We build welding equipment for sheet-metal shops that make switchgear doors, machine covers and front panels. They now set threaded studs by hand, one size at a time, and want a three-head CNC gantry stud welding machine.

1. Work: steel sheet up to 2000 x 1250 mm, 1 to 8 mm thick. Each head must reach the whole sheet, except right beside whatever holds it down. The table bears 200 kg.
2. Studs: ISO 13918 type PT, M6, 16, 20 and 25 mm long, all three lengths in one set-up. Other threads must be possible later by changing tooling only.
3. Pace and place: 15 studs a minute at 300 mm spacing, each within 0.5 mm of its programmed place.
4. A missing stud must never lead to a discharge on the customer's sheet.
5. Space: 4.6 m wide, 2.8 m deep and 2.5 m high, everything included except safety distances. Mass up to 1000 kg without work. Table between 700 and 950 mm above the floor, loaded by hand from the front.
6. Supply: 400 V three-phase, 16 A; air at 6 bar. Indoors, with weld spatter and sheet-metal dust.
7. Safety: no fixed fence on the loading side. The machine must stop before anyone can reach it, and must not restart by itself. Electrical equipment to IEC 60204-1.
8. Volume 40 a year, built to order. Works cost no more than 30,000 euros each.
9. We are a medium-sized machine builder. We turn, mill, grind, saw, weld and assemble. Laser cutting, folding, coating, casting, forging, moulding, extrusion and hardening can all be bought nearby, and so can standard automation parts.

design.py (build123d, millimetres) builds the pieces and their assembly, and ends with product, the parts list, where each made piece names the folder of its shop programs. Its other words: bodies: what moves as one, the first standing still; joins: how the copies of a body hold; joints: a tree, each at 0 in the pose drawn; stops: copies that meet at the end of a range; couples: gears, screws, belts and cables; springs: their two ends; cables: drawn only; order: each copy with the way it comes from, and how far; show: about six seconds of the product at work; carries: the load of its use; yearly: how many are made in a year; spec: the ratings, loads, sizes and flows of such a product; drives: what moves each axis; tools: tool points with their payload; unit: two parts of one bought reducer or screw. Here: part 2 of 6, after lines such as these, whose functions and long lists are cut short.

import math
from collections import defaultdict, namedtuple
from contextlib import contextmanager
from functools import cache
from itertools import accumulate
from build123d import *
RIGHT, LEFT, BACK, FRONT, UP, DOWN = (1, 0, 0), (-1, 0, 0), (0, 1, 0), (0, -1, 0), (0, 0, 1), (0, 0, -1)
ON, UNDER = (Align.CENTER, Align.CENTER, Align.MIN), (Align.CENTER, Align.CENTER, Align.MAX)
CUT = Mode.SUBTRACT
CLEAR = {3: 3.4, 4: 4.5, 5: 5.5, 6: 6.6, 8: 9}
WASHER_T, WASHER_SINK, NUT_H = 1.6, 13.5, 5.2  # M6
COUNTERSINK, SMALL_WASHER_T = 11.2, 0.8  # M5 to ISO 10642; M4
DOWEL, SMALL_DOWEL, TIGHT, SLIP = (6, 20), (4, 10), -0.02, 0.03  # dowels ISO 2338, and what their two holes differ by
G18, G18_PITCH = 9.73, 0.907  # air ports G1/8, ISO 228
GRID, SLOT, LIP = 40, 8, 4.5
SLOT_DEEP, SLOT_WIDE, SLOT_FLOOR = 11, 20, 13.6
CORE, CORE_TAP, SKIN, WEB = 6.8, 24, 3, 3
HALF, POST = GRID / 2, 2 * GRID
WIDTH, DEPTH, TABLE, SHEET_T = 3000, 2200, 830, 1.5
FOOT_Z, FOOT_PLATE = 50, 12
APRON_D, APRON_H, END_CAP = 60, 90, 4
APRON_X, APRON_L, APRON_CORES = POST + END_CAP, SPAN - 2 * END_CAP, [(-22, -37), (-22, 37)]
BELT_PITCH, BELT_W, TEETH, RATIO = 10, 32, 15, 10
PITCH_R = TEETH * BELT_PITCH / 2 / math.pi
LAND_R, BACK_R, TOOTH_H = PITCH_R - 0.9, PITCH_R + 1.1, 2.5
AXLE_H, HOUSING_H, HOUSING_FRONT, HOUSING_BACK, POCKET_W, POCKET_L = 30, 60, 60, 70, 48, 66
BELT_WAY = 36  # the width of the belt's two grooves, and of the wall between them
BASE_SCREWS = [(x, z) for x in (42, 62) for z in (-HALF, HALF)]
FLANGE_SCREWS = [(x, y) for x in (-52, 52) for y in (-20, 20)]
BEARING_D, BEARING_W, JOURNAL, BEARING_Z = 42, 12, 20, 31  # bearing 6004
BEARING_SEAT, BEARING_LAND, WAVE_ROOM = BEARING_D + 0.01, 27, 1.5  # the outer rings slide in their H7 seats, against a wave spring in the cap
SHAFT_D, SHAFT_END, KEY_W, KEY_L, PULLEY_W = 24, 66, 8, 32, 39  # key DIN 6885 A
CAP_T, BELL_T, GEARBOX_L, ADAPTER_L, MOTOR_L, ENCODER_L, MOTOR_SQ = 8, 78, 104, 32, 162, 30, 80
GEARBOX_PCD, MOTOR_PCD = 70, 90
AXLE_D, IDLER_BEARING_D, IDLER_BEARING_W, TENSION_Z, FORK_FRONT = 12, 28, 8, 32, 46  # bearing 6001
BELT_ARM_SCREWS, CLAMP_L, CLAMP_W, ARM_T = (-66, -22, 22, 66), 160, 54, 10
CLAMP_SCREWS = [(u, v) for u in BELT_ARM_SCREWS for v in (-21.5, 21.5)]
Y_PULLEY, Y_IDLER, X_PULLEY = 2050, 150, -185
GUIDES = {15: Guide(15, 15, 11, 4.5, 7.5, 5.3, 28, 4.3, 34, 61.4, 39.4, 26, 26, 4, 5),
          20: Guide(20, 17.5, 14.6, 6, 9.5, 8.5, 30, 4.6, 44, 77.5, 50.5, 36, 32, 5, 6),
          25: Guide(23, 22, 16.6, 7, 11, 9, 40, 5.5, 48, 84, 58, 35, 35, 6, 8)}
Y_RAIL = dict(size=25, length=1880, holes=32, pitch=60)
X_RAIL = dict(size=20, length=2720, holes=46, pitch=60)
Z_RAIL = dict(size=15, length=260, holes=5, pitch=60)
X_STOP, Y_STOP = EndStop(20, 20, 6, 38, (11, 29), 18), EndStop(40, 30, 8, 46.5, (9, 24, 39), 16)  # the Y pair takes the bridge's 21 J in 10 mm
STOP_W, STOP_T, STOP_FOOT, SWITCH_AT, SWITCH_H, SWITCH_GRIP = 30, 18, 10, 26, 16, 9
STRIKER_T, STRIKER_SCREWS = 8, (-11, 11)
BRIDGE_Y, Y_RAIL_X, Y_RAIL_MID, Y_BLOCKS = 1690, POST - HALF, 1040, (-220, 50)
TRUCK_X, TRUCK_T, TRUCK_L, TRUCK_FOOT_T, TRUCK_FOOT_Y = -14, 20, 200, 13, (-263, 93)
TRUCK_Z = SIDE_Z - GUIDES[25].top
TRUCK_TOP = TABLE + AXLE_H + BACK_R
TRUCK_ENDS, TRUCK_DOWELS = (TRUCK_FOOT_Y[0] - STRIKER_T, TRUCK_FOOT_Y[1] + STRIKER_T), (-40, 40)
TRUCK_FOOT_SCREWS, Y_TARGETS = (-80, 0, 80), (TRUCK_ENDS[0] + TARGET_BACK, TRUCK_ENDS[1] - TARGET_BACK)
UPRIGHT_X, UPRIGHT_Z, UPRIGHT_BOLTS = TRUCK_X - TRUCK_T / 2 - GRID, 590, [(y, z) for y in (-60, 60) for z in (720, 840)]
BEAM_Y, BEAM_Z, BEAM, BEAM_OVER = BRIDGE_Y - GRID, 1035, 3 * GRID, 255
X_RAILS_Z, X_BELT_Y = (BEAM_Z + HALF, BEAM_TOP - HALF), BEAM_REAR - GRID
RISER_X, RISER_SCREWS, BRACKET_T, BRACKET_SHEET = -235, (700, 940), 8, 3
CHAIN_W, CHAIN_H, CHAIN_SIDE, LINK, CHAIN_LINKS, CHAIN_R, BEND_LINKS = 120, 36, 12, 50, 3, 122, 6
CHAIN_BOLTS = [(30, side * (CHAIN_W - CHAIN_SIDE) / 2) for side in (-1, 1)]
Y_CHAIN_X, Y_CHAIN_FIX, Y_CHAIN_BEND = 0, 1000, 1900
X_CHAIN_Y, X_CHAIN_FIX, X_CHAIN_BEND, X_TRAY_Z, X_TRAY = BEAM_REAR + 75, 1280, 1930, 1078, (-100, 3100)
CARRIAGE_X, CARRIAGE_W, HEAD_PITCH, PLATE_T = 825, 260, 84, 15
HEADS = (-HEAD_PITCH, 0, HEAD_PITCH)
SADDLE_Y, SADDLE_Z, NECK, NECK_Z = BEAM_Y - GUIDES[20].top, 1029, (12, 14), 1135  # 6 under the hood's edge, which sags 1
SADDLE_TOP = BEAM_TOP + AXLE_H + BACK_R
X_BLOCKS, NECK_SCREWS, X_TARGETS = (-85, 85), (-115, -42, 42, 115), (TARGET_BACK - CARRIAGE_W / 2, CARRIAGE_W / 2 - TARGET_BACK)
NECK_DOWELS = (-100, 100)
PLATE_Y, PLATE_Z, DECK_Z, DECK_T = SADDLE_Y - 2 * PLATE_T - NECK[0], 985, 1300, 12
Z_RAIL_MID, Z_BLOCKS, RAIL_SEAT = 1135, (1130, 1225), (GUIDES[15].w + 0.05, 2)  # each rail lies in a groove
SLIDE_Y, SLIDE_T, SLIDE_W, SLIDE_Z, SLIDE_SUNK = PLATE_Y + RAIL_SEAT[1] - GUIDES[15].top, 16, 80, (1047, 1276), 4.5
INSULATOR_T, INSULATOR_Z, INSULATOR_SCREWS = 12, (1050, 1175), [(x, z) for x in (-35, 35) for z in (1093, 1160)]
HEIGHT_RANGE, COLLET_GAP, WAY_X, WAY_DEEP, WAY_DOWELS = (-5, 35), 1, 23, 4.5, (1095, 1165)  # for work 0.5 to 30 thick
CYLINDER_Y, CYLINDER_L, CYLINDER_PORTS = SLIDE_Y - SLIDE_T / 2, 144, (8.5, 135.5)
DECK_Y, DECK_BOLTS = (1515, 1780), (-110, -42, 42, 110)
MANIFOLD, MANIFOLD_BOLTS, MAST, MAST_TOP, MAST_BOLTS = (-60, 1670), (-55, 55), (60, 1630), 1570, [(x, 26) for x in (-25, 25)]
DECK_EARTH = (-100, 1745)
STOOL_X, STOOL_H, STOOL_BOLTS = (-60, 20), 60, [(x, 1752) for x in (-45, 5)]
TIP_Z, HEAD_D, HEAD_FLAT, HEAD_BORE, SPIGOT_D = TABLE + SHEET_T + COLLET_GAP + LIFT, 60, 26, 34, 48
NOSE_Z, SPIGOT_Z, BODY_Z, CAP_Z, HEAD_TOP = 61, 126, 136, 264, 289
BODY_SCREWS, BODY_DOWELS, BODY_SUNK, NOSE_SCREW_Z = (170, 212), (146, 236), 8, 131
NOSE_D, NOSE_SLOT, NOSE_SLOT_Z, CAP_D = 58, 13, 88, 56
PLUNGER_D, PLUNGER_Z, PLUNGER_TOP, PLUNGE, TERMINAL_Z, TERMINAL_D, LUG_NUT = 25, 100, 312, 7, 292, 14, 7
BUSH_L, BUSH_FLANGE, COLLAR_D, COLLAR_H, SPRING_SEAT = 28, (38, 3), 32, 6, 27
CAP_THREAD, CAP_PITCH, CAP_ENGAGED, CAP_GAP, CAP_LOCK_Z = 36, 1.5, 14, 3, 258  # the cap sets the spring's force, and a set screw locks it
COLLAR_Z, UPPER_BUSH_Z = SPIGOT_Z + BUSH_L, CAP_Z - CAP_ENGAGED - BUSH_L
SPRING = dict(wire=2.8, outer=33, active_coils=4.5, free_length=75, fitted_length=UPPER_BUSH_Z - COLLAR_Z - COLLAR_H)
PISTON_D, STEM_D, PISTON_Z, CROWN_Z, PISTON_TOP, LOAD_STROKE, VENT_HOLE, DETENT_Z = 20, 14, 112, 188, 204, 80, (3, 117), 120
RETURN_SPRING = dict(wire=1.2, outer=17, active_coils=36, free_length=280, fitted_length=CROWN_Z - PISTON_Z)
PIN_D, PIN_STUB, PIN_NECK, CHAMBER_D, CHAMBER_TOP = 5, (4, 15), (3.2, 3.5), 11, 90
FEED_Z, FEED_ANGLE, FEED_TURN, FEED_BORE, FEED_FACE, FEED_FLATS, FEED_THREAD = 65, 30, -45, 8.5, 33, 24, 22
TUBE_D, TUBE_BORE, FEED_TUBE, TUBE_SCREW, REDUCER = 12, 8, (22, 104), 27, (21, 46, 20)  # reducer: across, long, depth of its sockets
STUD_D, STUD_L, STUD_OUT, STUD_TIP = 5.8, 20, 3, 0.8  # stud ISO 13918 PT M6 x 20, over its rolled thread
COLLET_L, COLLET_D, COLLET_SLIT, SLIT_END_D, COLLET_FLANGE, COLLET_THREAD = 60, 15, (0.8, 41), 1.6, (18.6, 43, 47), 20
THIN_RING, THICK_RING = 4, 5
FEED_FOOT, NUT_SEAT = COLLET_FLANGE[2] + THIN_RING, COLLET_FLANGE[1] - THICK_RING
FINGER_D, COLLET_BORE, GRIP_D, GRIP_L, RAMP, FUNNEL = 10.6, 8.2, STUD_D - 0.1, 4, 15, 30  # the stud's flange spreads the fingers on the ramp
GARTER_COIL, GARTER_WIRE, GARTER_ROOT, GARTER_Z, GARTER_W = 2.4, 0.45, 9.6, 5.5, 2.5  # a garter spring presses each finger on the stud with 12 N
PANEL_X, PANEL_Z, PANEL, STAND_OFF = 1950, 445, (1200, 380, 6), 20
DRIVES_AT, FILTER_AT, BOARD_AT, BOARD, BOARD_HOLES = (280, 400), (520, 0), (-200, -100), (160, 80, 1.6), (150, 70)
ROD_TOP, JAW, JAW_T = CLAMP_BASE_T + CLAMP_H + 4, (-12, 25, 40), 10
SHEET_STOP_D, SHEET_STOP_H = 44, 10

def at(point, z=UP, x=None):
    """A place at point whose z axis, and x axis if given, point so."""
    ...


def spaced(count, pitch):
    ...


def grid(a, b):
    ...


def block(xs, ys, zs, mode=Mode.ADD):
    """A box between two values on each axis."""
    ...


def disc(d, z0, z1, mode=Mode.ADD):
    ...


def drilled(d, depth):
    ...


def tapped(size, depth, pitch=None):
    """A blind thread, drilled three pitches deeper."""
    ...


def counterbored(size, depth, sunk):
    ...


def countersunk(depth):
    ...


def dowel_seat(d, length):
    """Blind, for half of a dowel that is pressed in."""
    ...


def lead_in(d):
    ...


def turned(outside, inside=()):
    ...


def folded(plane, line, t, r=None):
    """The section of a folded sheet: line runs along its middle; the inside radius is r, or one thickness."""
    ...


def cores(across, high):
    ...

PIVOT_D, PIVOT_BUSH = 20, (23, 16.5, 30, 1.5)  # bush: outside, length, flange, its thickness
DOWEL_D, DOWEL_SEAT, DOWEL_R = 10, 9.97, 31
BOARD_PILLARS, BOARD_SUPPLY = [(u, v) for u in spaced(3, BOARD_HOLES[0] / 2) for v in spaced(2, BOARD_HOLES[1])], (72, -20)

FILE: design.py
def make_striker():
    """Meets the whole face of a Y buffer."""
    with BuildPart() as striker:
        with BuildSketch():
            RectangleRounded(Y_STOP.buffer_d, Y_STOP.buffer_d, 4)
        extrude(amount=STRIKER_T)
        with Locations(*[(x, 0, STRIKER_T) for x in STRIKER_SCREWS]):
            countersunk(STRIKER_T)
    return striker.part


BRACKET_SCREWS, BRACKET_WINDOW = grid(GRID, 3 * GRID)[:3], (-106, 0)


def make_chain_bracket():
    """Under the left upright; the origin is the middle of the upright's foot."""
    left, right = RISER_X - UPRIGHT_X - 2, Y_CHAIN_X + CHAIN_W / 2 - UPRIGHT_X
    with BuildPart() as bracket:
        with BuildSketch():
            with Locations(((left + right) / 2, 0)):
                RectangleRounded(right - left, 2 * POST + 4, 6)
            with Locations(BRACKET_WINDOW):
                RectangleRounded(100, 130, 12, mode=CUT)
            with Locations(*BRACKET_SCREWS):
                Circle(CLEAR[8] / 2, mode=CUT)
            with Locations(*[(Y_CHAIN_X - UPRIGHT_X + v, u) for u, v in Y_CHAIN_BOLTS]):
                Circle(CLEAR[6] / 2, mode=CUT)
        extrude(amount=-BRACKET_T)
    return bracket.part


Y_CHAIN_BOLTS = [(u - 30, v) for u, v in CHAIN_BOLTS]


def make_chain_stool():
    """Carries the X chain's end. Origin: on the deck, at its rear edge."""
    t, rear = BRACKET_SHEET, DECK_Y[1]
    with BuildPart() as stool:
        extrude(folded(Plane.YZ.offset(STOOL_X[0]),
                       [(-44, t / 2), (-t / 2 - 4, t / 2), (-t / 2 - 4, STOOL_H - t / 2), (X_CHAIN_Y + CHAIN_W / 2 - rear, STOOL_H - t / 2)], t),
                amount=STOOL_X[1] - STOOL_X[0], dir=RIGHT)
        with Locations(*[(x, y - rear, t) for x, y in STOOL_BOLTS], *[(STOOL_X[0] + u, X_CHAIN_Y - rear + v, STOOL_H) for u, v in CHAIN_BOLTS]):
            drilled(CLEAR[6], t)
    return stool.part


# ---------------------------------------------------------------- milled pieces

DIAGONAL = ((-HALF, HALF), (HALF, -HALF))
POST_CAP_T, ARM_STOPS = 20, [(side * DOWEL_R, -DOWEL_D) for side in (1, -1)]


def make_foot_plate():
    with BuildPart() as plate:
        with BuildSketch():
            RectangleRounded(POST, POST, 3)
            Circle(16 / 2, mode=CUT)  # M16
            with Locations(*DIAGONAL):
                Circle(CLEAR[8] / 2, mode=CUT)
        extrude(amount=FOOT_PLATE)
    return plate.part


def make_post_cap():
    with BuildPart() as cap:
        with BuildSketch():
            RectangleRounded(POST, POST, 3)
            Circle(PIVOT_D / 2, mode=CUT)  # M20 x 1.5
            with Locations(*ARM_STOPS):
                Circle(DOWEL_SEAT / 2, mode=CUT)
        extrude(amount=POST_CAP_T)
        with Locations(*[(x, y, POST_CAP_T) for x, y in cores(2, 2)]):
            counterbored(8, POST_CAP_T, 9)
    return cap.part


def yoke(front):
    """A block with a window, about the pulley's axis z; x points away from the belt, y up. The wall between the strands guards the nip."""
    with BuildPart() as body:
        with BuildSketch(Plane.XZ):
            with Locations(((HOUSING_BACK - front) / 2, 0)):
                Rectangle(HOUSING_BACK + front, POST)
            RectangleRounded(POCKET_L, POCKET_W, 9, mode=CUT)
        extrude(amount=HOUSING_H / 2, both=True)
        for side in (-1, 1):
            block((-front, 0), (side * BELT_WAY / 2, side * HOUSING_H / 2), (-BELT_WAY / 2, BELT_WAY / 2), CUT)
        with Locations(*[at((x, HOUSING_H / 2, z), BACK) for x, z in BASE_SCREWS]):
            counterbored(6, HOUSING_H, 8)
    return body.part


def make_drive_housing():
    with BuildPart() as housing:
        add(yoke(HOUSING_FRONT))
        disc(BEARING_SEAT, -GRID, GRID, CUT)
        for side in (UP, DOWN):
            with Locations(at(Vector(side) * GRID, side)):
                lead_in(BEARING_SEAT)
                with Locations(*FLANGE_SCREWS):
                    tapped(6, (POST - POCKET_W) / 2)
    return housing.part


AXLE_SLOT, AXLE_SLOT_W = (-5, 5), AXLE_D + 0.1  # the pin's way as the belt is tightened


def make_idler_fork():
    with BuildPart() as fork:
        add(yoke(FORK_FRONT))
        with BuildSketch():
            with Locations((sum(AXLE_SLOT) / 2, 0)):
                SlotCenterToCenter(AXLE_SLOT[1] - AXLE_SLOT[0], AXLE_SLOT_W)
        extrude(amount=GRID, both=True, mode=CUT)
        with Locations(*[at((HOUSING_BACK, 0, z), RIGHT) for z in (-TENSION_Z, TENSION_Z)]):
            drilled(CLEAR[5], HOUSING_BACK - 8)
    return fork.part


FLANGE_L, PROUD, RELIEF_D, BELL_BORE, GEARBOX_SPIGOT = 124, BEARING_Z + BEARING_W - GRID, 36, 50, 60
RECESS_D, GEARBOX_RECESS = BEARING_D + 0.15, GEARBOX_SPIGOT + 0.05
COUPLING_L, HUB, SPIDER_BORE, PINCH_R, PINCH_SEAT, BELL_SUNK = 50, 16, 18, 14.5, 4, 20  # each shaft ends with its hub, short of the spider
COUPLING_Z = SHAFT_END - HUB
GEARBOX_SCREWS = grid(GEARBOX_PCD / math.sqrt(2), GEARBOX_PCD / math.sqrt(2))
MOTOR_SCREWS = grid(MOTOR_PCD / math.sqrt(2), MOTOR_PCD / math.sqrt(2))


def bearing_recess(room=0):
    """In the face z = 0: takes what the bearing stands proud, and so much more, and bears on its outer ring only."""
    with Locations(at((0, 0, 0), DOWN)):
        drilled(RECESS_D, PROUD + room)
        lead_in(RECESS_D)
        drilled(RELIEF_D, CAP_T)


def make_bearing_cap():
    with BuildPart() as cap:
        with BuildSketch():
            RectangleRounded(FLANGE_L - 4, HOUSING_H - 4, 3)
            with Locations(*FLANGE_SCREWS):
                Circle(CLEAR[6] / 2, mode=CUT)
        extrude(amount=CAP_T)
        bearing_recess(WAVE_ROOM)
    return cap.part


def make_bell_housing():
    with BuildPart() as bell:
        with BuildSketch():
            RectangleRounded(FLANGE_L, MOTOR_SQ, 6)
        extrude(amount=BELL_T)
        bearing_recess()
        with Locations((0, 0, BELL_T)):
            drilled(BELL_BORE, BELL_T - CAP_T)
            drilled(GEARBOX_RECESS, 4)
            lead_in(GEARBOX_RECESS)
            with Locations(*FLANGE_SCREWS):
                counterbored(6, BELL_T, BELL_SUNK)
        with Locations(*[at((x, y, 0), DOWN) for x, y in GEARBOX_SCREWS]):
            counterbored(6, BELL_T, BELL_SUNK)
        with Locations(at((PINCH_R, MOTOR_SQ / 2, COUPLING_Z + HUB / 2 - GRID), BACK)):
            drilled(8, 30)  # for the key that tightens the coupling
    return bell.part


def block_screws(size):
    return grid(GUIDES[size].along, GUIDES[size].across)


STRIKER_SEATS = [at((HALF - Y_RAIL_X, y, 0), way) for y, way in zip(TRUCK_FOOT_Y, (FRONT, BACK))]


def make_truck_foot():
    """Origin: its middle plane, under the rail and the bridge's centre. The right one is turned over."""
    left, right = TRUCK_X - TRUCK_T / 2 - Y_RAIL_X, GUIDES[25].block_w / 2
    with BuildPart() as foot:
        with BuildSketch():
            with Locations(((left + right) / 2, sum(TRUCK_FOOT_Y) / 2)):
                RectangleRounded(right - left, TRUCK_FOOT_Y[1] - TRUCK_FOOT_Y[0], 3)
            with Locations(*[(v, y + u) for y in Y_BLOCKS for u, v in block_screws(25)]):
                Circle(CLEAR[6] / 2, mode=CUT)
            with Locations(*[(TRUCK_X - Y_RAIL_X, y) for y in TRUCK_FOOT_SCREWS]):
                Circle(CLEAR[8] / 2, mode=CUT)
            with Locations(*[(HALF - Y_RAIL_X, y) for y in Y_TARGETS]):
                Circle(6 / 2, mode=CUT)
            with Locations(*[(TRUCK_X - Y_RAIL_X, y) for y in TRUCK_DOWELS]):
                Circle((DOWEL[0] + SLIP) / 2, mode=CUT)
        extrude(amount=TRUCK_FOOT_T / 2, both=True)
        with Locations(*[seat * Pos(x, 0, 0) for seat in STRIKER_SEATS for x in STRIKER_SCREWS]):
            tapped(5, 14)
    return foot.part


def make_truck_plate():
    """Origin: the middle of its lower edge."""
    high = TRUCK_TOP - TRUCK_Z
    with BuildPart() as plate:
        Box(TRUCK_T, TRUCK_L, high, align=ON)
        with Locations(*[at((TRUCK_T / 2, y, z - TRUCK_Z), RIGHT) for y, z in UPRIGHT_BOLTS]):
            drilled(8, TRUCK_T)
        with Locations(*[at((0, y, 0), DOWN) for y in TRUCK_FOOT_SCREWS]):
            tapped(8, 16)
        with Locations(*[at((0, y, 0), DOWN) for y in TRUCK_DOWELS]):
            dowel_seat(*DOWEL)
        with Locations(*[(0, y, high) for y in BELT_ARM_SCREWS]):
            tapped(6, 13)
    return plate.part


def belt_arm(reach, over):
    """Origin: on the belt's back, x along it; the arm reaches toward -y."""
    with BuildPart() as arm:
        with BuildSketch():
            with Locations((0, (CLAMP_W / 2 - reach - over) / 2)):
                RectangleRounded(CLAMP_L, CLAMP_W / 2 + reach + over, 3)
            with Locations(*CLAMP_SCREWS, *[(x, -reach) for x in BELT_ARM_SCREWS]):
                Circle(CLEAR[6] / 2, mode=CUT)
        extrude(amount=ARM_T)
    return arm.part


Y_REACH, X_REACH = GRID - TRUCK_X, X_BELT_Y - SADDLE_Y + PLATE_T / 2


def make_y_belt_arm():
    return belt_arm(Y_REACH, TRUCK_T / 2)


def make_x_belt_arm():
    return belt_arm(X_REACH, PLATE_T / 2)


SADDLE_SCREWS = [(x + u, z + v) for x in X_BLOCKS for z in X_RAILS_Z for u, v in block_screws(20)]


def make_saddle():
    """Rides behind the fascias; its rib reaches through the slit between them. Origin: on its rear face, behind the rib."""
    with BuildPart() as saddle:
        block((-CARRIAGE_W / 2, CARRIAGE_W / 2), (-PLATE_T, 0), (SADDLE_Z - NECK_Z, SADDLE_TOP - NECK_Z))
        block((-CARRIAGE_W / 2, CARRIAGE_W / 2), (-PLATE_T - NECK[0], -PLATE_T), (-NECK[1] / 2, NECK[1] / 2))
        with Locations(*[at((x, -PLATE_T, z - NECK_Z), FRONT) for x, z in SADDLE_SCREWS]):
            counterbored(5, PLATE_T, 8.5)
        with Locations(*[at((x, -PLATE_T - NECK[0], 0), FRONT) for x in NECK_SCREWS]):
            tapped(6, 15)
        with Locations(*[at((x, -PLATE_T - NECK[0], 0), FRONT) for x in NECK_DOWELS]):
            dowel_seat(*DOWEL)
        with Locations(*[(x, -PLATE_T / 2, SADDLE_TOP - NECK_Z) for x in BELT_ARM_SCREWS]):
            tapped(6, 13)
        with Locations(*[at((x, 0, BEAM_Z + BEAM / 2 - NECK_Z), BACK) for x in X_TARGETS]):
            drilled(6, PLATE_T)
    return saddle.part


Z_RAIL_HOLES = [Z_RAIL_MID + z for z in spaced(Z_RAIL["holes"], Z_RAIL["pitch"])]


def make_head_plate():
    """Origin: the middle of its lower front edge."""
    high = DECK_Z - PLATE_Z
    with BuildPart() as plate:
        block((-CARRIAGE_W / 2, CARRIAGE_W / 2), (0, PLATE_T), (0, high))
        with Locations(*[at((x, 0, NECK_Z - PLATE_Z), FRONT) for x in NECK_SCREWS]):
            counterbored(6, PLATE_T, 7)
        with Locations(*[at((x, 0, NECK_Z - PLATE_Z), FRONT) for x in NECK_DOWELS]):
            drilled(DOWEL[0] + SLIP, PLATE_T)
        for x in HEADS:
            block((x - RAIL_SEAT[0] / 2, x + RAIL_SEAT[0] / 2), (0, RAIL_SEAT[1]), (0, high), CUT)
        with Locations(*[at((x, 0, z - PLATE_Z), FRONT) for x in HEADS for z in Z_RAIL_HOLES]):
            drilled(4, PLATE_T)
        with Locations(*[(x, PLATE_T / 2, high) for x in DECK_BOLTS]):
            tapped(6, 16)
    return plate.part


DECK_THREADS = [(MANIFOLD[0] + u, MANIFOLD[1]) for u in MANIFOLD_BOLTS] + [(MAST[0] + u, MAST[1] + v) for u, v in MAST_BOLTS] + STOOL_BOLTS + [DECK_EARTH]


def make_deck():
    """Origin: on its underside, over the head plate's front face."""
    with BuildPart() as deck:
        with BuildSketch():
            with Locations((0, sum(DECK_Y) / 2 - PLATE_Y)):
                RectangleRounded(CARRIAGE_W, DECK_Y[1] - DECK_Y[0], 6)
            with Locations(*[(x, CYLINDER_Y - PLATE_Y) for x in HEADS]):
                Circle(22.5 / 2, mode=CUT)  # for the nose M22 x 1.5, ISO 6432
            with Locations(*[(x, PLATE_T / 2) for x in DECK_BOLTS]):
                Circle(CLEAR[6] / 2, mode=CUT)
            with Locations(*[(x, y - PLATE_Y) for x, y in DECK_THREADS]):
                Circle(6 / 2, mode=CUT)
        extrude(amount=DECK_T)
    return deck.part


SLIDE_SCREWS = [(v, z + u) for z in Z_BLOCKS for u, v in block_screws(15)]


def make_slide():
    """Origin: the middle of its lower rear edge."""
    low, high = SLIDE_Z[0], SLIDE_Z[1] - SLIDE_Z[0]
    with BuildPart() as slide:
        block((-SLIDE_W / 2, SLIDE_W / 2), (-SLIDE_T, 0), (0, high))
        with Locations(*[at((x, -SLIDE_T, z - low), FRONT) for x, z in SLIDE_SCREWS]):
            counterbored(4, SLIDE_T, SLIDE_SUNK)
        with Locations(*[at((x, -SLIDE_T, z - low), FRONT) for x, z in INSULATOR_SCREWS]):
            drilled(4, SLIDE_T)
        with Locations(*[at((WAY_X, -SLIDE_T, z - low), FRONT) for z in WAY_DOWELS]):
            drilled(DOWEL[0] + TIGHT, SLIDE_T)
        with Locations((0, -SLIDE_T / 2, high)):
            tapped(10, 17, 1.25)
    return slide.part


WAY_W, HEIGHT_SLOTS = DOWEL[0] + 0.04, [[(x, 0, z - INSULATOR_Z[0] - end) for end in HEIGHT_RANGE] for x, z in INSULATOR_SCREWS]


def make_insulator():
    """Its groove runs on the slide's dowels, and its slots take the screws that clamp it. Origin: the middle of its lower rear edge."""
    low, high = INSULATOR_Z[0], INSULATOR_Z[1] - INSULATOR_Z[0]
    with BuildPart() as plate:
        block((-SLIDE_W / 2, SLIDE_W / 2), (-INSULATOR_T, 0), (0, high))
        block((WAY_X - WAY_W / 2, WAY_X + WAY_W / 2), (-WAY_DEEP, 0), (0, high), CUT)
        with BuildSketch(Plane.XZ):
            with Locations(*[(x, (top + bottom) / 2) for (x, _, top), (_, _, bottom) in HEIGHT_SLOTS]):
                SlotCenterToCenter(HEIGHT_RANGE[1] - HEIGHT_RANGE[0], CLEAR[4], rotation=90)
        extrude(amount=INSULATOR_T, mode=CUT)
        with Locations(*[at((0, 0, TIP_Z + z - low), BACK) for z in BODY_SCREWS]):
            drilled(CLEAR[6], INSULATOR_T)
            drilled(WASHER_SINK, BODY_SUNK)
        with Locations(*[at((0, 0, TIP_Z + z - low), BACK) for z in BODY_DOWELS]):
            drilled(SMALL_DOWEL[0] + SLIP, INSULATOR_T)
    return plate.part


def stop_block(spec):
    """Origin: on the profile, under the face that takes the buffer; x points to what it stops."""
    with BuildPart() as stop:
        block((-STOP_T, spec.bolts[-1] + spec.bolts[0]), (-STOP_W / 2, STOP_W / 2), (0, STOP_FOOT))
        block((-STOP_T, 0), (-STOP_W / 2, STOP_W / 2), (0, spec.high + spec.buffer_d / 2))
        with Locations(*[(x, 0, STOP_FOOT) for x in spec.bolts]):
            drilled(CLEAR[6], STOP_FOOT)
        with Locations(at((0, 0, spec.high), RIGHT)):
            drilled(spec.thread, STOP_T)
    return stop.part


def make_stop_block():
    return stop_block(X_STOP)


def make_y_stop_block():
    return stop_block(Y_STOP)


EYE_Z, EYE_D, EYE_T, EYE_FOOT = 42, 34, 16, 22


def make_hose_guide():
    """Origin: on the profile, under the eye, whose axis is x."""
    with BuildPart() as guide:
        with BuildSketch(Plane.YZ):
            with Locations((0, EYE_Z)):
                Circle(EYE_D / 2 + 5)
            Rectangle(EYE_D + 10, EYE_Z, align=(Align.CENTER, Align.MIN))
            with Locations((0, EYE_Z)):
                Circle(EYE_D / 2, mode=CUT)
        extrude(amount=EYE_T / 2, both=True)
        block((0, EYE_FOOT + 12), (-EYE_D / 2 - 5, EYE_D / 2 + 5), (0, STOP_FOOT))
        with Locations((EYE_FOOT, 0, STOP_FOOT)):
            drilled(CLEAR[6], STOP_FOOT)
    return guide.part


def make_earth_jaw():
    """Origin: on the clamp's rod; the toe presses the sheet."""
    with BuildPart() as jaw:
        with BuildSketch(Plane.XZ) as side:
            toe = SHEET_T - ROD_TOP
            Polygon((JAW[0], 0), (JAW[1], 0), (JAW[1], toe), (JAW[2], toe), (JAW[2], JAW_T), (JAW[0], JAW_T), align=None)
            fillet(side.vertices().filter_by(lambda v: v.X >= JAW[1] and v.Y >= 0), 6)
        extrude(amount=10, both=True)
        with Locations((0, 0, JAW_T)):
            drilled(CLEAR[6], JAW_T)
    return jaw.part


# ---------------------------------------------------------------- turned pieces

def shaft_outline(tail):
    """The journals are k5 for the bearings, the middle a press fit for the pulley."""
    seat, middle = JOURNAL + 0.01, SHAFT_D + 0.06
    return [(seat - 1.6, -tail), (seat, 0.8 - tail), (seat, -BEARING_Z), (middle - 1, -BEARING_Z), (middle, 0.5 - BEARING_Z),
            (middle, BEARING_Z - 0.5), (middle - 1, BEARING_Z), (seat, BEARING_Z), (seat, SHAFT_END - 0.8), (seat - 1.6, SHAFT_END)]


THROUGH_SHAFT, PULLEY_SHAFT, KEY_DEEP = shaft_outline(SHAFT_END), shaft_outline(BEARING_Z + BEARING_W + 1), 4


def keyed_shaft(outline):
    with BuildPart() as shaft:
        add(turned(outline))
        with BuildSketch(Plane.XZ.offset(KEY_DEEP - SHAFT_D / 2)):
            SlotOverall(KEY_L, KEY_W, rotation=90)
        extrude(amount=-2 * KEY_DEEP, mode=CUT)
    return shaft.part


def make_through_shaft():
    return keyed_shaft(THROUGH_SHAFT)


def make_pulley_shaft():
    return keyed_shaft(PULLEY_SHAFT)


IDLER_PIN = [(AXLE_D - 1, -GRID), (AXLE_D - 0.01, 0.5 - GRID), (AXLE_D - 0.01, GRID - 0.5), (AXLE_D - 1, GRID)]
IDLER_SPACER = 16, AXLE_D + 0.1, (POCKET_W - PULLEY_W) / 2 - 0.04  # outside, bore, length
PULLEY_SPACER = BEARING_LAND, SHAFT_D + 0.2, BEARING_Z - PULLEY_W / 2 - 0.04
SHEET_STOP = [(SHEET_STOP_D, 0), (SHEET_STOP_D, SHEET_STOP_H - 1), (SHEET_STOP_D - 2, SHEET_STOP_H)], [(CLEAR[6], 0), (CLEAR[6], SHEET_STOP_H)]
PIVOT_AF, PIVOT_COLLAR, PIVOT_RELIEF, PIVOT_TAP = 36, 10, (17.8, 3), 16
PIVOT_TOP, PIVOT_END = PIVOT_COLLAR + GRID + 2 * PIVOT_BUSH[3] + 0.6, 1 - POST_CAP_T
PIVOT_PIN = [(PIVOT_D - 2, PIVOT_END), (PIVOT_D, PIVOT_END + 1), (PIVOT_D, -PIVOT_RELIEF[1]), (PIVOT_RELIEF[0], -PIVOT_RELIEF[1]), (PIVOT_RELIEF[0], 0),
             (PIVOT_AF + 6, 0), (PIVOT_AF + 6, PIVOT_COLLAR), (PIVOT_D - 0.04, PIVOT_COLLAR), (PIVOT_D - 0.04, PIVOT_TOP - 0.8), (PIVOT_D - 1.64, PIVOT_TOP)]


def ring(outer, inner, high):
    return turned([(outer, 0), (outer, high)], [(inner, 0), (inner, high)])


def make_idler_pin():
    with BuildPart() as pin:
        add(turned(IDLER_PIN))
        with Locations(*[at((AXLE_D / 2, 0, z), RIGHT) for z in (-TENSION_Z, TENSION_Z)]):
            drilled(5, AXLE_D)
    return pin.part


def make_idler_spacer():
    return ring(*IDLER_SPACER)


def make_pulley_spacer():
    return ring(*PULLEY_SPACER)


def make_sheet_stop():
    return turned(*SHEET_STOP)


def make_pivot_pin():
    with BuildPart() as pin:
        add(turned(PIVOT_PIN))
        with BuildSketch():
            RegularPolygon(PIVOT_AF / 2, 6, major_radius=False)
        extrude(amount=PIVOT_TOP, both=True, mode=Mode.INTERSECT)
        with Locations((0, 0, PIVOT_TOP)):
            tapped(8, PIVOT_TAP)
    return pin.part


def bore(d, z0, z1, lead=0.5):
    """A bore with a lead-in at each end."""
    return [(d + 2 * lead, z0), (d, z0 + lead), (d, z1 - lead), (d + 2 * lead, z1)]


CAP_CORE, CAP_TAPPED = CAP_THREAD - CAP_PITCH, CAP_Z - CAP_ENGAGED - CAP_GAP - 2
HEAD_BODY = ([(SPIGOT_D - 3, SPIGOT_Z), (SPIGOT_D, SPIGOT_Z + 1.5), (SPIGOT_D, BODY_Z), (HEAD_D - 4, BODY_Z), (HEAD_D, BODY_Z + 2), (HEAD_D, CAP_Z - 2),
              (HEAD_D - 4, CAP_Z)],
             [(HEAD_BORE + 1, SPIGOT_Z), (HEAD_BORE, SPIGOT_Z + 0.5), (HEAD_BORE, CAP_TAPPED - 3.5), (CAP_CORE, CAP_TAPPED - 2.5), (CAP_CORE, CAP_TAPPED),
              (CAP_THREAD, CAP_TAPPED), (CAP_THREAD, CAP_Z)])
HEAD_NOSE = ([(46, NOSE_Z), (NOSE_D, NOSE_Z + 24), (NOSE_D, BODY_Z)],
             [(36, NOSE_Z), (SPIGOT_D + 0.1, NOSE_Z + 19), (SPIGOT_D + 0.1, BODY_Z - 0.5), (SPIGOT_D + 1.1, BODY_Z)])
CAP_FOOT, CAP_SHOULDER, CAP_RELIEF = CAP_Z - CAP_ENGAGED, CAP_Z + CAP_GAP, CAP_THREAD - 2.2
HEAD_CAP = ([(CAP_THREAD - 2, CAP_FOOT), (CAP_THREAD, CAP_FOOT + 1), (CAP_THREAD, CAP_Z), (CAP_RELIEF, CAP_Z), (CAP_RELIEF, CAP_SHOULDER),
             (CAP_D, CAP_SHOULDER), (CAP_D, HEAD_TOP - 1), (CAP_D - 2, HEAD_TOP)],
            [(PLUNGER_D + 1, CAP_FOOT), (PLUNGER_D + 1, HEAD_TOP)])
SPRING_BUSH = ([(HEAD_BORE - 1.03, 0), (HEAD_BORE - 0.03, 0.5), (HEAD_BORE - 0.03, BUSH_L - 0.5), (HEAD_BORE - 1.03, BUSH_L)],
               bore(PLUNGER_D - 0.04, 0, BUSH_L))
GUIDE_BUSH = ([(BUSH_FLANGE[0], -BUSH_FLANGE[1]), (BUSH_FLANGE[0], 0), (HEAD_BORE + 0.06, 0), (HEAD_BORE + 0.06, BUSH_L - 1), (HEAD_BORE - 0.6, BUSH_L)],
              bore(PLUNGER_D, -BUSH_FLANGE[1], BUSH_L))
RUNNING, STOP_SHOULDER, BORE_TOP = PLUNGER_D - 0.08, UPPER_BUSH_Z - PLUNGE, PISTON_TOP + LOAD_STROKE  # the lower bush closes by 0.04 as it is pressed in
RELIEF, RELIEF_L = 1.4, 3  # behind a thread of pitch 1
PLUNGER = ([(RUNNING - 1, PLUNGER_Z), (RUNNING, PLUNGER_Z + 0.5), (RUNNING, COLLAR_Z), (COLLAR_D, COLLAR_Z), (COLLAR_D, COLLAR_Z + COLLAR_H),
            (SPRING_SEAT, COLLAR_Z + COLLAR_H), (SPRING_SEAT, STOP_SHOULDER), (RUNNING, STOP_SHOULDER), (RUNNING, TERMINAL_Z - 0.5), (RUNNING - 1, TERMINAL_Z),
            (TERMINAL_D - RELIEF, TERMINAL_Z), (TERMINAL_D - RELIEF, TERMINAL_Z + RELIEF_L), (TERMINAL_D, TERMINAL_Z + RELIEF_L),
            (TERMINAL_D, PLUNGER_TOP - 0.6), (TERMINAL_D - 1.2, PLUNGER_TOP)],
           [(FEED_THREAD, PLUNGER_Z), (FEED_THREAD, PISTON_Z + 1.5), (FEED_THREAD - 1, PISTON_Z + 1.5), (FEED_THREAD - 1, COLLAR_Z),
            (PISTON_D, COLLAR_Z + 2),  # relieved under the hardened journal, with a lead-in for the O-ring
            (PISTON_D, BORE_TOP), (8.8, BORE_TOP), (8.8, PLUNGER_TOP - 8), (G18, PLUNGER_TOP - 8), (G18, PLUNGER_TOP)])
SEAL_Z, SEAL_ROOT, SEAL_W, CROWN_D = (CROWN_Z + PISTON_TOP) / 2, 17.4, 2, PISTON_D - 0.08  # for the O-ring 17 x 1.5, ISO 3601
PISTON = ([(STEM_D - 1, PISTON_Z), (STEM_D, PISTON_Z + 0.5), (STEM_D, CROWN_Z), (CROWN_D, CROWN_Z), (CROWN_D, SEAL_Z - SEAL_W / 2),
           (SEAL_ROOT, SEAL_Z - SEAL_W / 2), (SEAL_ROOT, SEAL_Z + SEAL_W / 2), (CROWN_D, SEAL_Z + SEAL_W / 2), (CROWN_D, PISTON_TOP - 1),
           (CROWN_D - 2, PISTON_TOP)],
          [(PIN_STUB[0], PISTON_Z), (PIN_STUB[0], PISTON_Z + PIN_STUB[1] + 2), (0, PISTON_Z + PIN_STUB[1] + 2), (0, PISTON_TOP)])
PIN_TIP, STUB_D = STUD_L - STUD_OUT, PIN_STUB[0] - 0.04
LOADING_PIN = [(PIN_D - 0.6, PIN_TIP), (PIN_D, PIN_TIP + 0.3), (PIN_D, PISTON_Z), (STUB_D, PISTON_Z), (STUB_D, PISTON_Z + PIN_STUB[1] - 0.4),
               (STUB_D - 0.8, PISTON_Z + PIN_STUB[1])]


def on_channel(along, off=0):
    """(x, z) of a point so far along the stud channel from the head's axis, and so far under it."""
    a = math.radians(FEED_ANGLE)
    return along * math.sin(a) + off * math.cos(a), FEED_Z + along * math.cos(a) - off * math.sin(a)


def slope(d0, d1, angle):
    """The length of a cone between two diameters, with that angle to its axis."""
    return abs(d1 - d0) / 2 / math.tan(math.radians(angle))


CHANNEL = Pos(0, 0, FEED_Z) * Rot(0, FEED_ANGLE, 0)
RIM, NECK_D, NECK_FOOT, TUBE_SEAT = on_channel(FEED_FACE, TUBE_D / 2 + 2), 22, FEED_FOOT + 12, FEED_TUBE[0] + 0.6
SOCKET_TOP = COLLET_L + THIN_RING + 0.5
FEED_PIECE = ([(COLLET_THREAD - 1.2, FEED_FOOT), (COLLET_THREAD, FEED_FOOT + 0.6), (COLLET_THREAD, NECK_FOOT), (NECK_D, NECK_FOOT),
               (NECK_D, RIM[1] - slope(NECK_D, 2 * RIM[0], FEED_ANGLE)), (2 * RIM[0], RIM[1]),
               (PLUNGER_D, RIM[1] + slope(PLUNGER_D, 2 * RIM[0], 90 - FEED_ANGLE)), (PLUNGER_D, PLUNGER_Z),
               (FEED_THREAD - RELIEF, PLUNGER_Z), (FEED_THREAD - RELIEF, PLUNGER_Z + RELIEF_L), (FEED_THREAD, PLUNGER_Z + RELIEF_L),
               (FEED_THREAD, PISTON_Z - 0.6), (FEED_THREAD - 1.2, PISTON_Z)],
              [(COLLET_D, FEED_FOOT), (COLLET_D, SOCKET_TOP), (CHAMBER_D, SOCKET_TOP), (CHAMBER_D, CHAMBER_TOP),
               (PIN_D + 0.1, CHAMBER_TOP + slope(PIN_D + 0.1, CHAMBER_D, 70)), (PIN_D + 0.1, PISTON_Z)])
TUBE_L, TUBE_OUT = FEED_TUBE[1] - FEED_TUBE[0], TUBE_D - 0.04
CLAW_GROOVE = 11.2, 12, 2  # for the reducer's toothed ring: root, from the tube's end, width
FEED_TUBE_SECTION = ([(TUBE_OUT - 2, 0), (TUBE_OUT, TUBE_SEAT - FEED_TUBE[0]), (TUBE_OUT, TUBE_L - 0.5), (TUBE_OUT - 1, TUBE_L)],
                     [(TUBE_BORE, 0), (TUBE_BORE, TUBE_L - 0.5), (TUBE_BORE + 1, TUBE_L)])
FUNNEL_D = COLLET_D - 1
COLLET = ([(9, 0), (FINGER_D, GRIP_L), (FINGER_D, COLLET_FLANGE[1]), (COLLET_FLANGE[0], COLLET_FLANGE[1]), (COLLET_FLANGE[0], COLLET_FLANGE[2]),
           (COLLET_D - 0.04, COLLET_FLANGE[2]), (COLLET_D - 0.04, COLLET_L)],
          [(GRIP_D, 0), (GRIP_D, GRIP_L), (COLLET_BORE, GRIP_L + slope(GRIP_D, COLLET_BORE, RAMP)),
           (COLLET_BORE, COLLET_L - slope(COLLET_BORE, FUNNEL_D, FUNNEL)), (FUNNEL_D, COLLET_L)])
NUT_Z, NUT_TOP, NUT_AF, NUT_TAPPED = NUT_SEAT - 4, NECK_FOOT - 2, 24, FEED_FOOT - 4
COLLET_NUT = ([(NUT_AF - 4, NUT_Z), (NUT_AF + 3, NUT_Z + 3.5), (NUT_AF + 3, NUT_TOP)],
              [(COLLET_D, NUT_Z), (COLLET_D, NUT_SEAT), (COLLET_THREAD - 1, NUT_SEAT), (COLLET_THREAD - 1, NUT_TAPPED), (COLLET_THREAD, NUT_TAPPED),
               (COLLET_THREAD, NUT_TOP)])
LENGTH_RING = COLLET_FLANGE[0], COLLET_D + 0.1


def make_head_body():
    with BuildPart() as body:
        add(turned(*HEAD_BODY))
        block((-HEAD_D / 2, HEAD_D / 2), (HEAD_FLAT, HEAD_D), (BODY_Z, CAP_Z), CUT)
        with Locations(*[at((0, HEAD_FLAT, z), BACK) for z in BODY_SCREWS]):
            drilled(6, HEAD_FLAT - 10)
        with Locations(*[at((side * SPIGOT_D / 2, 0, NOSE_SCREW_Z), (side, 0, 0)) for side in (-1, 1)]):
            drilled(4, SPIGOT_D / 2 - 10)
        with Locations(*[at((0, HEAD_FLAT, z), BACK) for z in BODY_DOWELS]):
            dowel_seat(*SMALL_DOWEL)
        with Locations(at((0, -HEAD_D / 2, CAP_LOCK_Z), FRONT)):
            drilled(4, HEAD_D / 2 - 10)
    return body.part


def make_head_nose():
    """Its slot, toward +x, takes the feed tube and keeps the plunger from turning."""
    with BuildPart() as nose:
        add(turned(*HEAD_NOSE))
        with BuildSketch(Plane.YZ):
            with Locations((0, BODY_Z)):
                SlotOverall(2 * (BODY_Z - NOSE_SLOT_Z), NOSE_SLOT, rotation=90)
        extrude(amount=NOSE_D, mode=CUT)
        with Locations(Rot(0, 0, -FEED_TURN) * at((NOSE_D / 2, 0, NOSE_SCREW_Z), RIGHT)):
            drilled(CLEAR[4], NOSE_D)
    return nose.part


def make_head_cap():
    return turned(*HEAD_CAP)


def make_spring_bush():
    """The plunger's upper guide and the spring's seat; it slides in the body, under the cap."""
    return turned(*SPRING_BUSH)


def make_guide_bush():
    return turned(*GUIDE_BUSH)


def make_plunger():
    with BuildPart() as plunger:
        add(turned(*PLUNGER))
        fillet(plunger.edges().filter_by(GeomType.CIRCLE).filter_by(lambda e: abs(e.radius - SPRING_SEAT / 2) < 0.01).sort_by(Axis.Z)[0], 0.5)
        with Locations(at((-PLUNGER_D / 2, 0, VENT_HOLE[1]), LEFT)):  # lets the air out from under the piston
            drilled(VENT_HOLE[0], PLUNGER_D / 2)
    return plunger.part


def coil(wire, outer, fitted_length, **_):
    return ring(outer, outer - 2 * wire, fitted_length)

def make_plunger_spring():
    return coil(**SPRING)


def make_return_spring():
    return coil(**RETURN_SPRING)


def make_loading_piston():
    with BuildPart() as piston:
        add(turned(*PISTON))
        with Locations(at((0, -STEM_D / 2, DETENT_Z), FRONT)):
            drilled(3, STEM_D / 2)
    return piston.part


def make_loading_pin():
    with BuildPart() as pin:
        add(turned(LOADING_PIN))
        with Locations((0, 0, DETENT_Z - PIN_NECK[1] / 2)):  # for the set screw
            add(ring(PIN_D, *PIN_NECK), mode=CUT)
    return pin.part


def make_feed_piece():
    with BuildPart() as feed:
        add(turned(*FEED_PIECE))
        for side in (-1, 1):  # for the spanner
            block((-GRID, GRID), (side * FEED_FLATS / 2, side * GRID), (NECK_FOOT, PLUNGER_Z), CUT)
        with Locations(CHANNEL):
            add(turned([(FEED_BORE, 0), (FEED_BORE, TUBE_SEAT - slope(FEED_BORE, TUBE_D, 59)), (TUBE_D, TUBE_SEAT), (TUBE_D, FEED_FACE + 4)]), mode=CUT)
        with Locations(CHANNEL * at((0, -FEED_FLATS / 2, TUBE_SCREW), FRONT)):
            drilled(4, FEED_FLATS / 2)
    return feed.part


def make_feed_tube():
    root, back, width = CLAW_GROOVE
    with BuildPart() as tube:
        add(turned(*FEED_TUBE_SECTION))
        with Locations((0, 0, TUBE_L - back)):
            add(ring(TUBE_D, root, width), mode=CUT)
    return tube.part


SLIT_ENDS = [at(Vector(way) * FINGER_D / 2 + (0, 0, COLLET_SLIT[1]), way) for way in (RIGHT, BACK)]


def make_collet():
    with BuildPart() as collet:
        add(turned(*COLLET))
        with Locations((0, 0, GARTER_Z)):
            add(ring(COLLET_D, GARTER_ROOT, GARTER_W), mode=CUT)
        with Locations(*SLIT_ENDS):
            drilled(SLIT_END_D, FINGER_D)
        for size in ((COLLET_SLIT[0], 2 * COLLET_D), (2 * COLLET_D, COLLET_SLIT[0])):
            Box(*size, COLLET_SLIT[1], align=ON, mode=CUT)
    return collet.part


def make_thin_length_ring():
    return ring(*LENGTH_RING, THIN_RING)


def make_thick_length_ring():
    return ring(*LENGTH_RING, THICK_RING)


def make_collet_nut():
    with BuildPart() as nut:
        add(turned(*COLLET_NUT))
        with BuildSketch():
            RegularPolygon(NUT_AF / 2, 6, major_radius=False)
        extrude(amount=NUT_TOP, mode=Mode.INTERSECT)
    return nut.part


def make_output_board():
    with BuildPart() as board:
        with BuildSketch():
            Rectangle(*BOARD[:2])
            with Locations(*BOARD_PILLARS):
                Circle(3.2 / 2, mode=CUT)
        extrude(amount=BOARD[2])
    return board.part


# ---------------------------------------------------------------- bought: fasteners and machine parts

CAP_HEAD = {3: (5.5, 2.5), 4: (7, 3), 5: (8.5, 4), 6: (10, 5), 8: (13, 6)}  # diameter, key
BUTTON_HEAD = {4: (7.6, 2.2, 2.5), 5: (9.5, 2.75, 3), 6: (10.5, 3.3, 4)}  # diameter, height, key


def hexagon(across, z0, z1, mode=Mode.ADD):
    with BuildPart(mode=Mode.PRIVATE) as prism:
        with BuildSketch(Plane.XY.offset(z0)):
            RegularPolygon(across / 2, 6, major_radius=False)
        extrude(amount=z1 - z0)
    add(prism.part, mode=mode)


def slab(w, d, r, z0, z1, mode=Mode.ADD):
    """A rectangle with round corners, between two heights."""
    with BuildPart(mode=Mode.PRIVATE) as prism:
        with BuildSketch(Plane.XY.offset(z0)):
            RectangleRounded(w, d, r)
        extrude(amount=z1 - z0)
    add(prism.part, mode=mode)


@cache
def make_cap_screw(size, length):
    head, key = CAP_HEAD[size]
    with BuildPart() as screw:
        disc(size, -length, 0)
        disc(head, 0, size)
        hexagon(key, size / 2, size, CUT)
    return screw.part


@cache
def make_button_screw(size, length):
    head, high, key = BUTTON_HEAD[size]
    with BuildPart() as screw:
        with BuildSketch(Plane.XZ):
            with BuildLine():
                Polyline((0.4 * size, high), (0, high), (0, -length), (size / 2, -length), (size / 2, 0), (head / 2, 0))
                RadiusArc((head / 2, 0), (0.4 * size, high), -0.8 * size)
            make_face()
        revolve(axis=Axis.Z)
        hexagon(key, 0.3 * high, high, CUT)
    return screw.part


def make_countersunk_screw(size, length):
    with BuildPart() as screw:
        add(turned([(size, -length), (size, (size - COUNTERSINK) / 2), (COUNTERSINK, 0)]))
        hexagon(3, -2, 0, CUT)
    return screw.part


def nut(size, across, high):
    with BuildPart() as piece:
        hexagon(across, 0, high)
        disc(size, 0, high, CUT)
    return piece.part


@cache
def make_slot_nut():
    """z = 0 is the profile's face; x runs along the slot."""
    with BuildPart() as piece:
        with BuildSketch(Plane.XY.offset(-LIP)):
            SlotOverall(16, SLOT - 0.2, rotation=90)
        extrude(amount=-5)
        disc(SLOT - 0.2, -LIP, -0.5)
        disc(6, -SLOT_DEEP, 0, CUT)
    return piece.part


def make_foot_nut():
    return nut(16, 24, FOOT_NUT)


def make_rod_nut():
    return nut(10, 16, 5)


def make_lug_nut():
    return nut(TERMINAL_D, 21, LUG_NUT)


def make_nut_m6():
    return nut(6, 10, NUT_H)


def make_washer():
    return ring(12, 6.4, WASHER_T)


def make_small_washer():
    return ring(9, 4.3, SMALL_WASHER_T)


SERRATED_T, PIVOT_WASHER_T = 0.7, 2


def make_serrated_washer():
    return ring(11, 6.4, SERRATED_T)


def make_pivot_washer():
    return ring(24, 8.4, PIVOT_WASHER_T)


def make_nose_nut():
    return nut(22, 32, 8)


def make_gland_nut():
    return nut(25, 32, 6)


def make_clinch_nut():
    return turned([(6.4, -0.9), (6.4, 0), (8.7, 0), (8.7, 2)], [(5, -0.9), (5, 2)])


def make_clinch_stand_off():
    return ring(7.1, 5, STAND_OFF)


BOARD_LIFT = 10


def make_board_pillar():
    with BuildPart() as pillar:
        hexagon(5.5, 0, BOARD_LIFT)
        disc(3, -6, 0)
        disc(3, BOARD_LIFT - 7, BOARD_LIFT, CUT)
    return pillar.part


def set_screw(size, length):
    with BuildPart() as screw:
        disc(size, -length, 0)
        hexagon(size / 2, -0.4 * length, 0, CUT)
    return screw.part


def make_pin_set_screw():
    return set_screw(3, 4)


def make_tube_set_screw():
    return set_screw(4, 6)


def make_cap_set_screw():
    return set_screw(4, 12)


def make_garter_spring():
    """A close-wound coil whose ends screw together; free, its bore is 7.2."""
    with BuildPart() as garter:
        with BuildSketch(Plane.XZ):
            with Locations(((GARTER_ROOT + GARTER_COIL) / 2 - 0.2, 0)):
                Circle(GARTER_COIL / 2)
                Circle(GARTER_COIL / 2 - GARTER_WIRE, mode=CUT)
        revolve(axis=Axis.Z, revolution_arc=355)
    return garter.part


def parallel_pin(d, length):
    return turned([(0.9 * d, 0), (d, 0.1 * d), (d, length - 0.1 * d), (0.9 * d, length)])


def make_dowel():
    return parallel_pin(*DOWEL)


def make_small_dowel():
    return parallel_pin(*SMALL_DOWEL)


def make_o_ring():
    with BuildPart() as seal:
        Torus((17 + 1.5) / 2, 1.5 / 2)
    return seal.part


def dowel(length):
    return turned([(DOWEL_D - 1, 0), (DOWEL_D, 2), (DOWEL_D, length - 0.6), (DOWEL_D - 1.2, length)])


def make_stop_pin():
    return dowel(30)


def make_tail_pin():
    return dowel(40)


def make_pivot_bush():
    """Rolled from strip; it is sold oversize, and takes its size from the seat."""
    outer, length, flange, t = PIVOT_BUSH
    with BuildPart() as bush:
        add(turned([(outer - 0.44, t - length), (outer, t - length + 0.6), (outer, 0), (flange, 0), (flange, t)], [(PIVOT_D, t - length), (PIVOT_D, t)]))
        fillet(bush.edges().filter_by(GeomType.CIRCLE).group_by(Axis.Z)[-1].sort_by(SortBy.RADIUS)[0], 0.9 * t)
        block((-0.142, 0.142), (-flange, 0), (-length, length), CUT)
    return bush.part


FOOT_NUT = 14.8
FOOT_HEX = FOOT_Z - FOOT_NUT


@cache
def make_foot_stud():
    with BuildPart() as stud:
        disc(16, FOOT_HEX, FOOT_HEX + 80)
        hexagon(24, FOOT_HEX - 9, FOOT_HEX)
        disc(14, 6, FOOT_HEX - 9)
    return stud.part


@cache
def make_foot_base():
    return turned([(80, 0), (80, 6), (40, 18), (30, 20)], [(0, 0), (0, 6), (14, 6), (14, 20)])


def end_cap(w, h, pegs):
    """Its ribbed pegs press into the profile's cores; z = 0 is the profile's end."""
    with BuildPart() as cap:
        slab(w, h, 3, 0, END_CAP)
        with Locations(*{pegs[0], pegs[-1]}):
            disc(CORE + 0.06, -10, 0)
    return cap.part


def make_end_cap_40():
    return end_cap(40, 40, cores(1, 1))


def make_end_cap_40_x_80():
    return end_cap(40, 80, cores(1, 2))


def make_end_cap_80():
    return end_cap(80, 80, cores(2, 2))


def make_end_cap_80_x_120():
    return end_cap(80, 120, cores(2, 3))


def make_end_cap_120():
    return end_cap(120, 120, cores(3, 3))


def make_apron_cap():
    return end_cap(APRON_D, APRON_H, APRON_CORES)


def rail_section(g, play=0):
    half, waist, top = g.w / 2 + play, g.waist / 2 + play, g.h + play
    side = [(half, 0), (half, 0.3 * g.h), (waist, 0.42 * g.h), (waist, 0.58 * g.h - play), (half, 0.7 * g.h - play), (half, top)]
    with BuildSketch(Plane.YZ) as shape:
        Polygon(*side, *[(-y, z) for y, z in side[::-1]], align=None)
    return shape.sketch


def rail(size, length, holes, pitch):
    """Along x, about its middle, on z = 0."""
    g = GUIDES[size]
    with BuildPart() as piece:
        extrude(rail_section(g), amount=length / 2, both=True)
        with Locations(*[(x, 0, g.h) for x in spaced(holes, pitch)]):
            drilled(g.hole, g.h)
            drilled(g.sink, g.sunk)
    return piece.part


@cache
def guide_block(size):
    g = GUIDES[size]
    with BuildPart() as piece:
        block((-g.steel_l / 2, g.steel_l / 2), (-g.block_w / 2, g.block_w / 2), (g.gap, g.top))
        block((-g.block_l / 2, g.block_l / 2), (0.5 - g.block_w / 2, g.block_w / 2 - 0.5), (g.gap, g.top - 1))  # ball returns and wipers
        extrude(rail_section(g, 0.03), amount=g.block_l, both=True, mode=CUT)
        with Locations(*[(x, y, g.top) for x, y in block_screws(size)]):
            drilled(g.thread, g.deep + 0.5)
    return piece.part


def make_y_rail():
    return rail(**Y_RAIL)


def make_x_rail():
    return rail(**X_RAIL)


def make_z_rail():
    return rail(**Z_RAIL)


def make_y_block():
    return guide_block(25)


def make_x_block():
    return guide_block(20)


def make_z_block():
    return guide_block(15)


def make_shaft_bearing_inner():
    return ring(BEARING_LAND, JOURNAL, BEARING_W)


def make_shaft_bearing_outer():
    return ring(BEARING_D, BEARING_LAND + 0.6, BEARING_W)


def make_wave_spring():
    """Four waves and a gap: it clings in the cap's recess. z = 0 is the bearing's face."""
    t = 0.4
    low, high = t / 2 - 0.1, WAVE_ROOM - t / 2 + 0.1
    wave = [(2, low), (11, high), (14, high), (17.5, low), (22, low)]
    with BuildPart() as spring:
        extrude(folded(Plane.XZ, [(-x, z) for x, z in wave[::-1]] + wave, t, 5), amount=BEARING_D, both=True)
        add(Pos(0, 0, -1) * ring(RECESS_D + 0.2, RELIEF_D - 1, 4), mode=Mode.INTERSECT)
        block((-1, 1), (0, BEARING_D), (-1, 3), CUT)
    return spring.part


def make_idler_bearing_inner():
    return ring(17.1, AXLE_D, IDLER_BEARING_W)


def make_idler_bearing_outer():
    return ring(IDLER_BEARING_D, 17.7, IDLER_BEARING_W)


KEY_H, TOOTH = 7, ((-3.6, 0), (-2.5, TOOTH_H), (2.5, TOOTH_H), (3.6, 0))  # AT10, ISO 17396: along the belt, and in from the land


def make_key():
    with BuildPart() as key:
        with BuildSketch(Plane.XZ.offset(KEY_DEEP - SHAFT_D / 2)):
            SlotOverall(KEY_L, KEY_W, rotation=90)
        extrude(amount=-KEY_H)
    return key.part


def toothed_wheel():
    """Has a gap at the bottom."""
    gaps = [(r * math.sin(a), -r * math.cos(a)) for k in range(TEETH) for along, deep in TOOTH
            for a, r in [((k * BELT_PITCH + along + math.copysign(0.3, along)) / PITCH_R, LAND_R - 1.1 * deep)]]
    with BuildPart() as wheel:
        with BuildSketch():
            Polygon(*gaps, align=None)
        extrude(amount=PULLEY_W / 2, both=True)
        for side in (-1, 1):
            disc(52, side * (PULLEY_W / 2 - 2), side * PULLEY_W / 2)
    return wheel.part


@cache
def make_drive_pulley():
    with BuildPart() as pulley:
        add(toothed_wheel())
        disc(SHAFT_D, -GRID, GRID, CUT)
        block((-KEY_W / 2, KEY_W / 2), (0, SHAFT_D / 2 + 3.3), (-GRID, GRID), CUT)
    return pulley.part


@cache
def make_idler_pulley():
    with BuildPart() as pulley:
        add(toothed_wheel())
        disc(IDLER_BEARING_D - 4, -GRID, GRID, CUT)
        for side in (-1, 1):
            disc(IDLER_BEARING_D - 0.01, side * (PULLEY_W / 2 - IDLER_BEARING_W), side * GRID, CUT)
    return pulley.part


@cache
def belt(centres):
    """Round the drive pulley at the origin and the idler toward -x."""
    wrap = TEETH * BELT_PITCH / 2

    def inside(s, deep):
        r, s = LAND_R - deep, s % (2 * wrap + 2 * centres)
        side, s = (1, s) if s < wrap + centres else (-1, s - wrap - centres)
        x, y = (r * math.sin(s / PITCH_R), -r * math.cos(s / PITCH_R)) if s < wrap else (wrap - s, r)
        return (x, y) if side > 0 else (-x - centres, -y)

    with BuildSketch() as back:
        with Locations((-centres / 2, 0)):
            SlotCenterToCenter(centres, 2 * BACK_R)
    teeth = Wire.make_polygon([inside(k * BELT_PITCH + along, deep) for k in range(TEETH + 2 * centres // BELT_PITCH) for along, deep in TOOTH])
    return Solid.extrude(Face(back.wire(), [teeth]).translate((0, 0, -BELT_W / 2)), (0, 0, BELT_W))


def make_y_belt():
    return belt(Y_PULLEY - Y_IDLER)


def make_x_belt():
    return belt(WIDTH - 2 * X_PULLEY)


CLAMP_T = 13
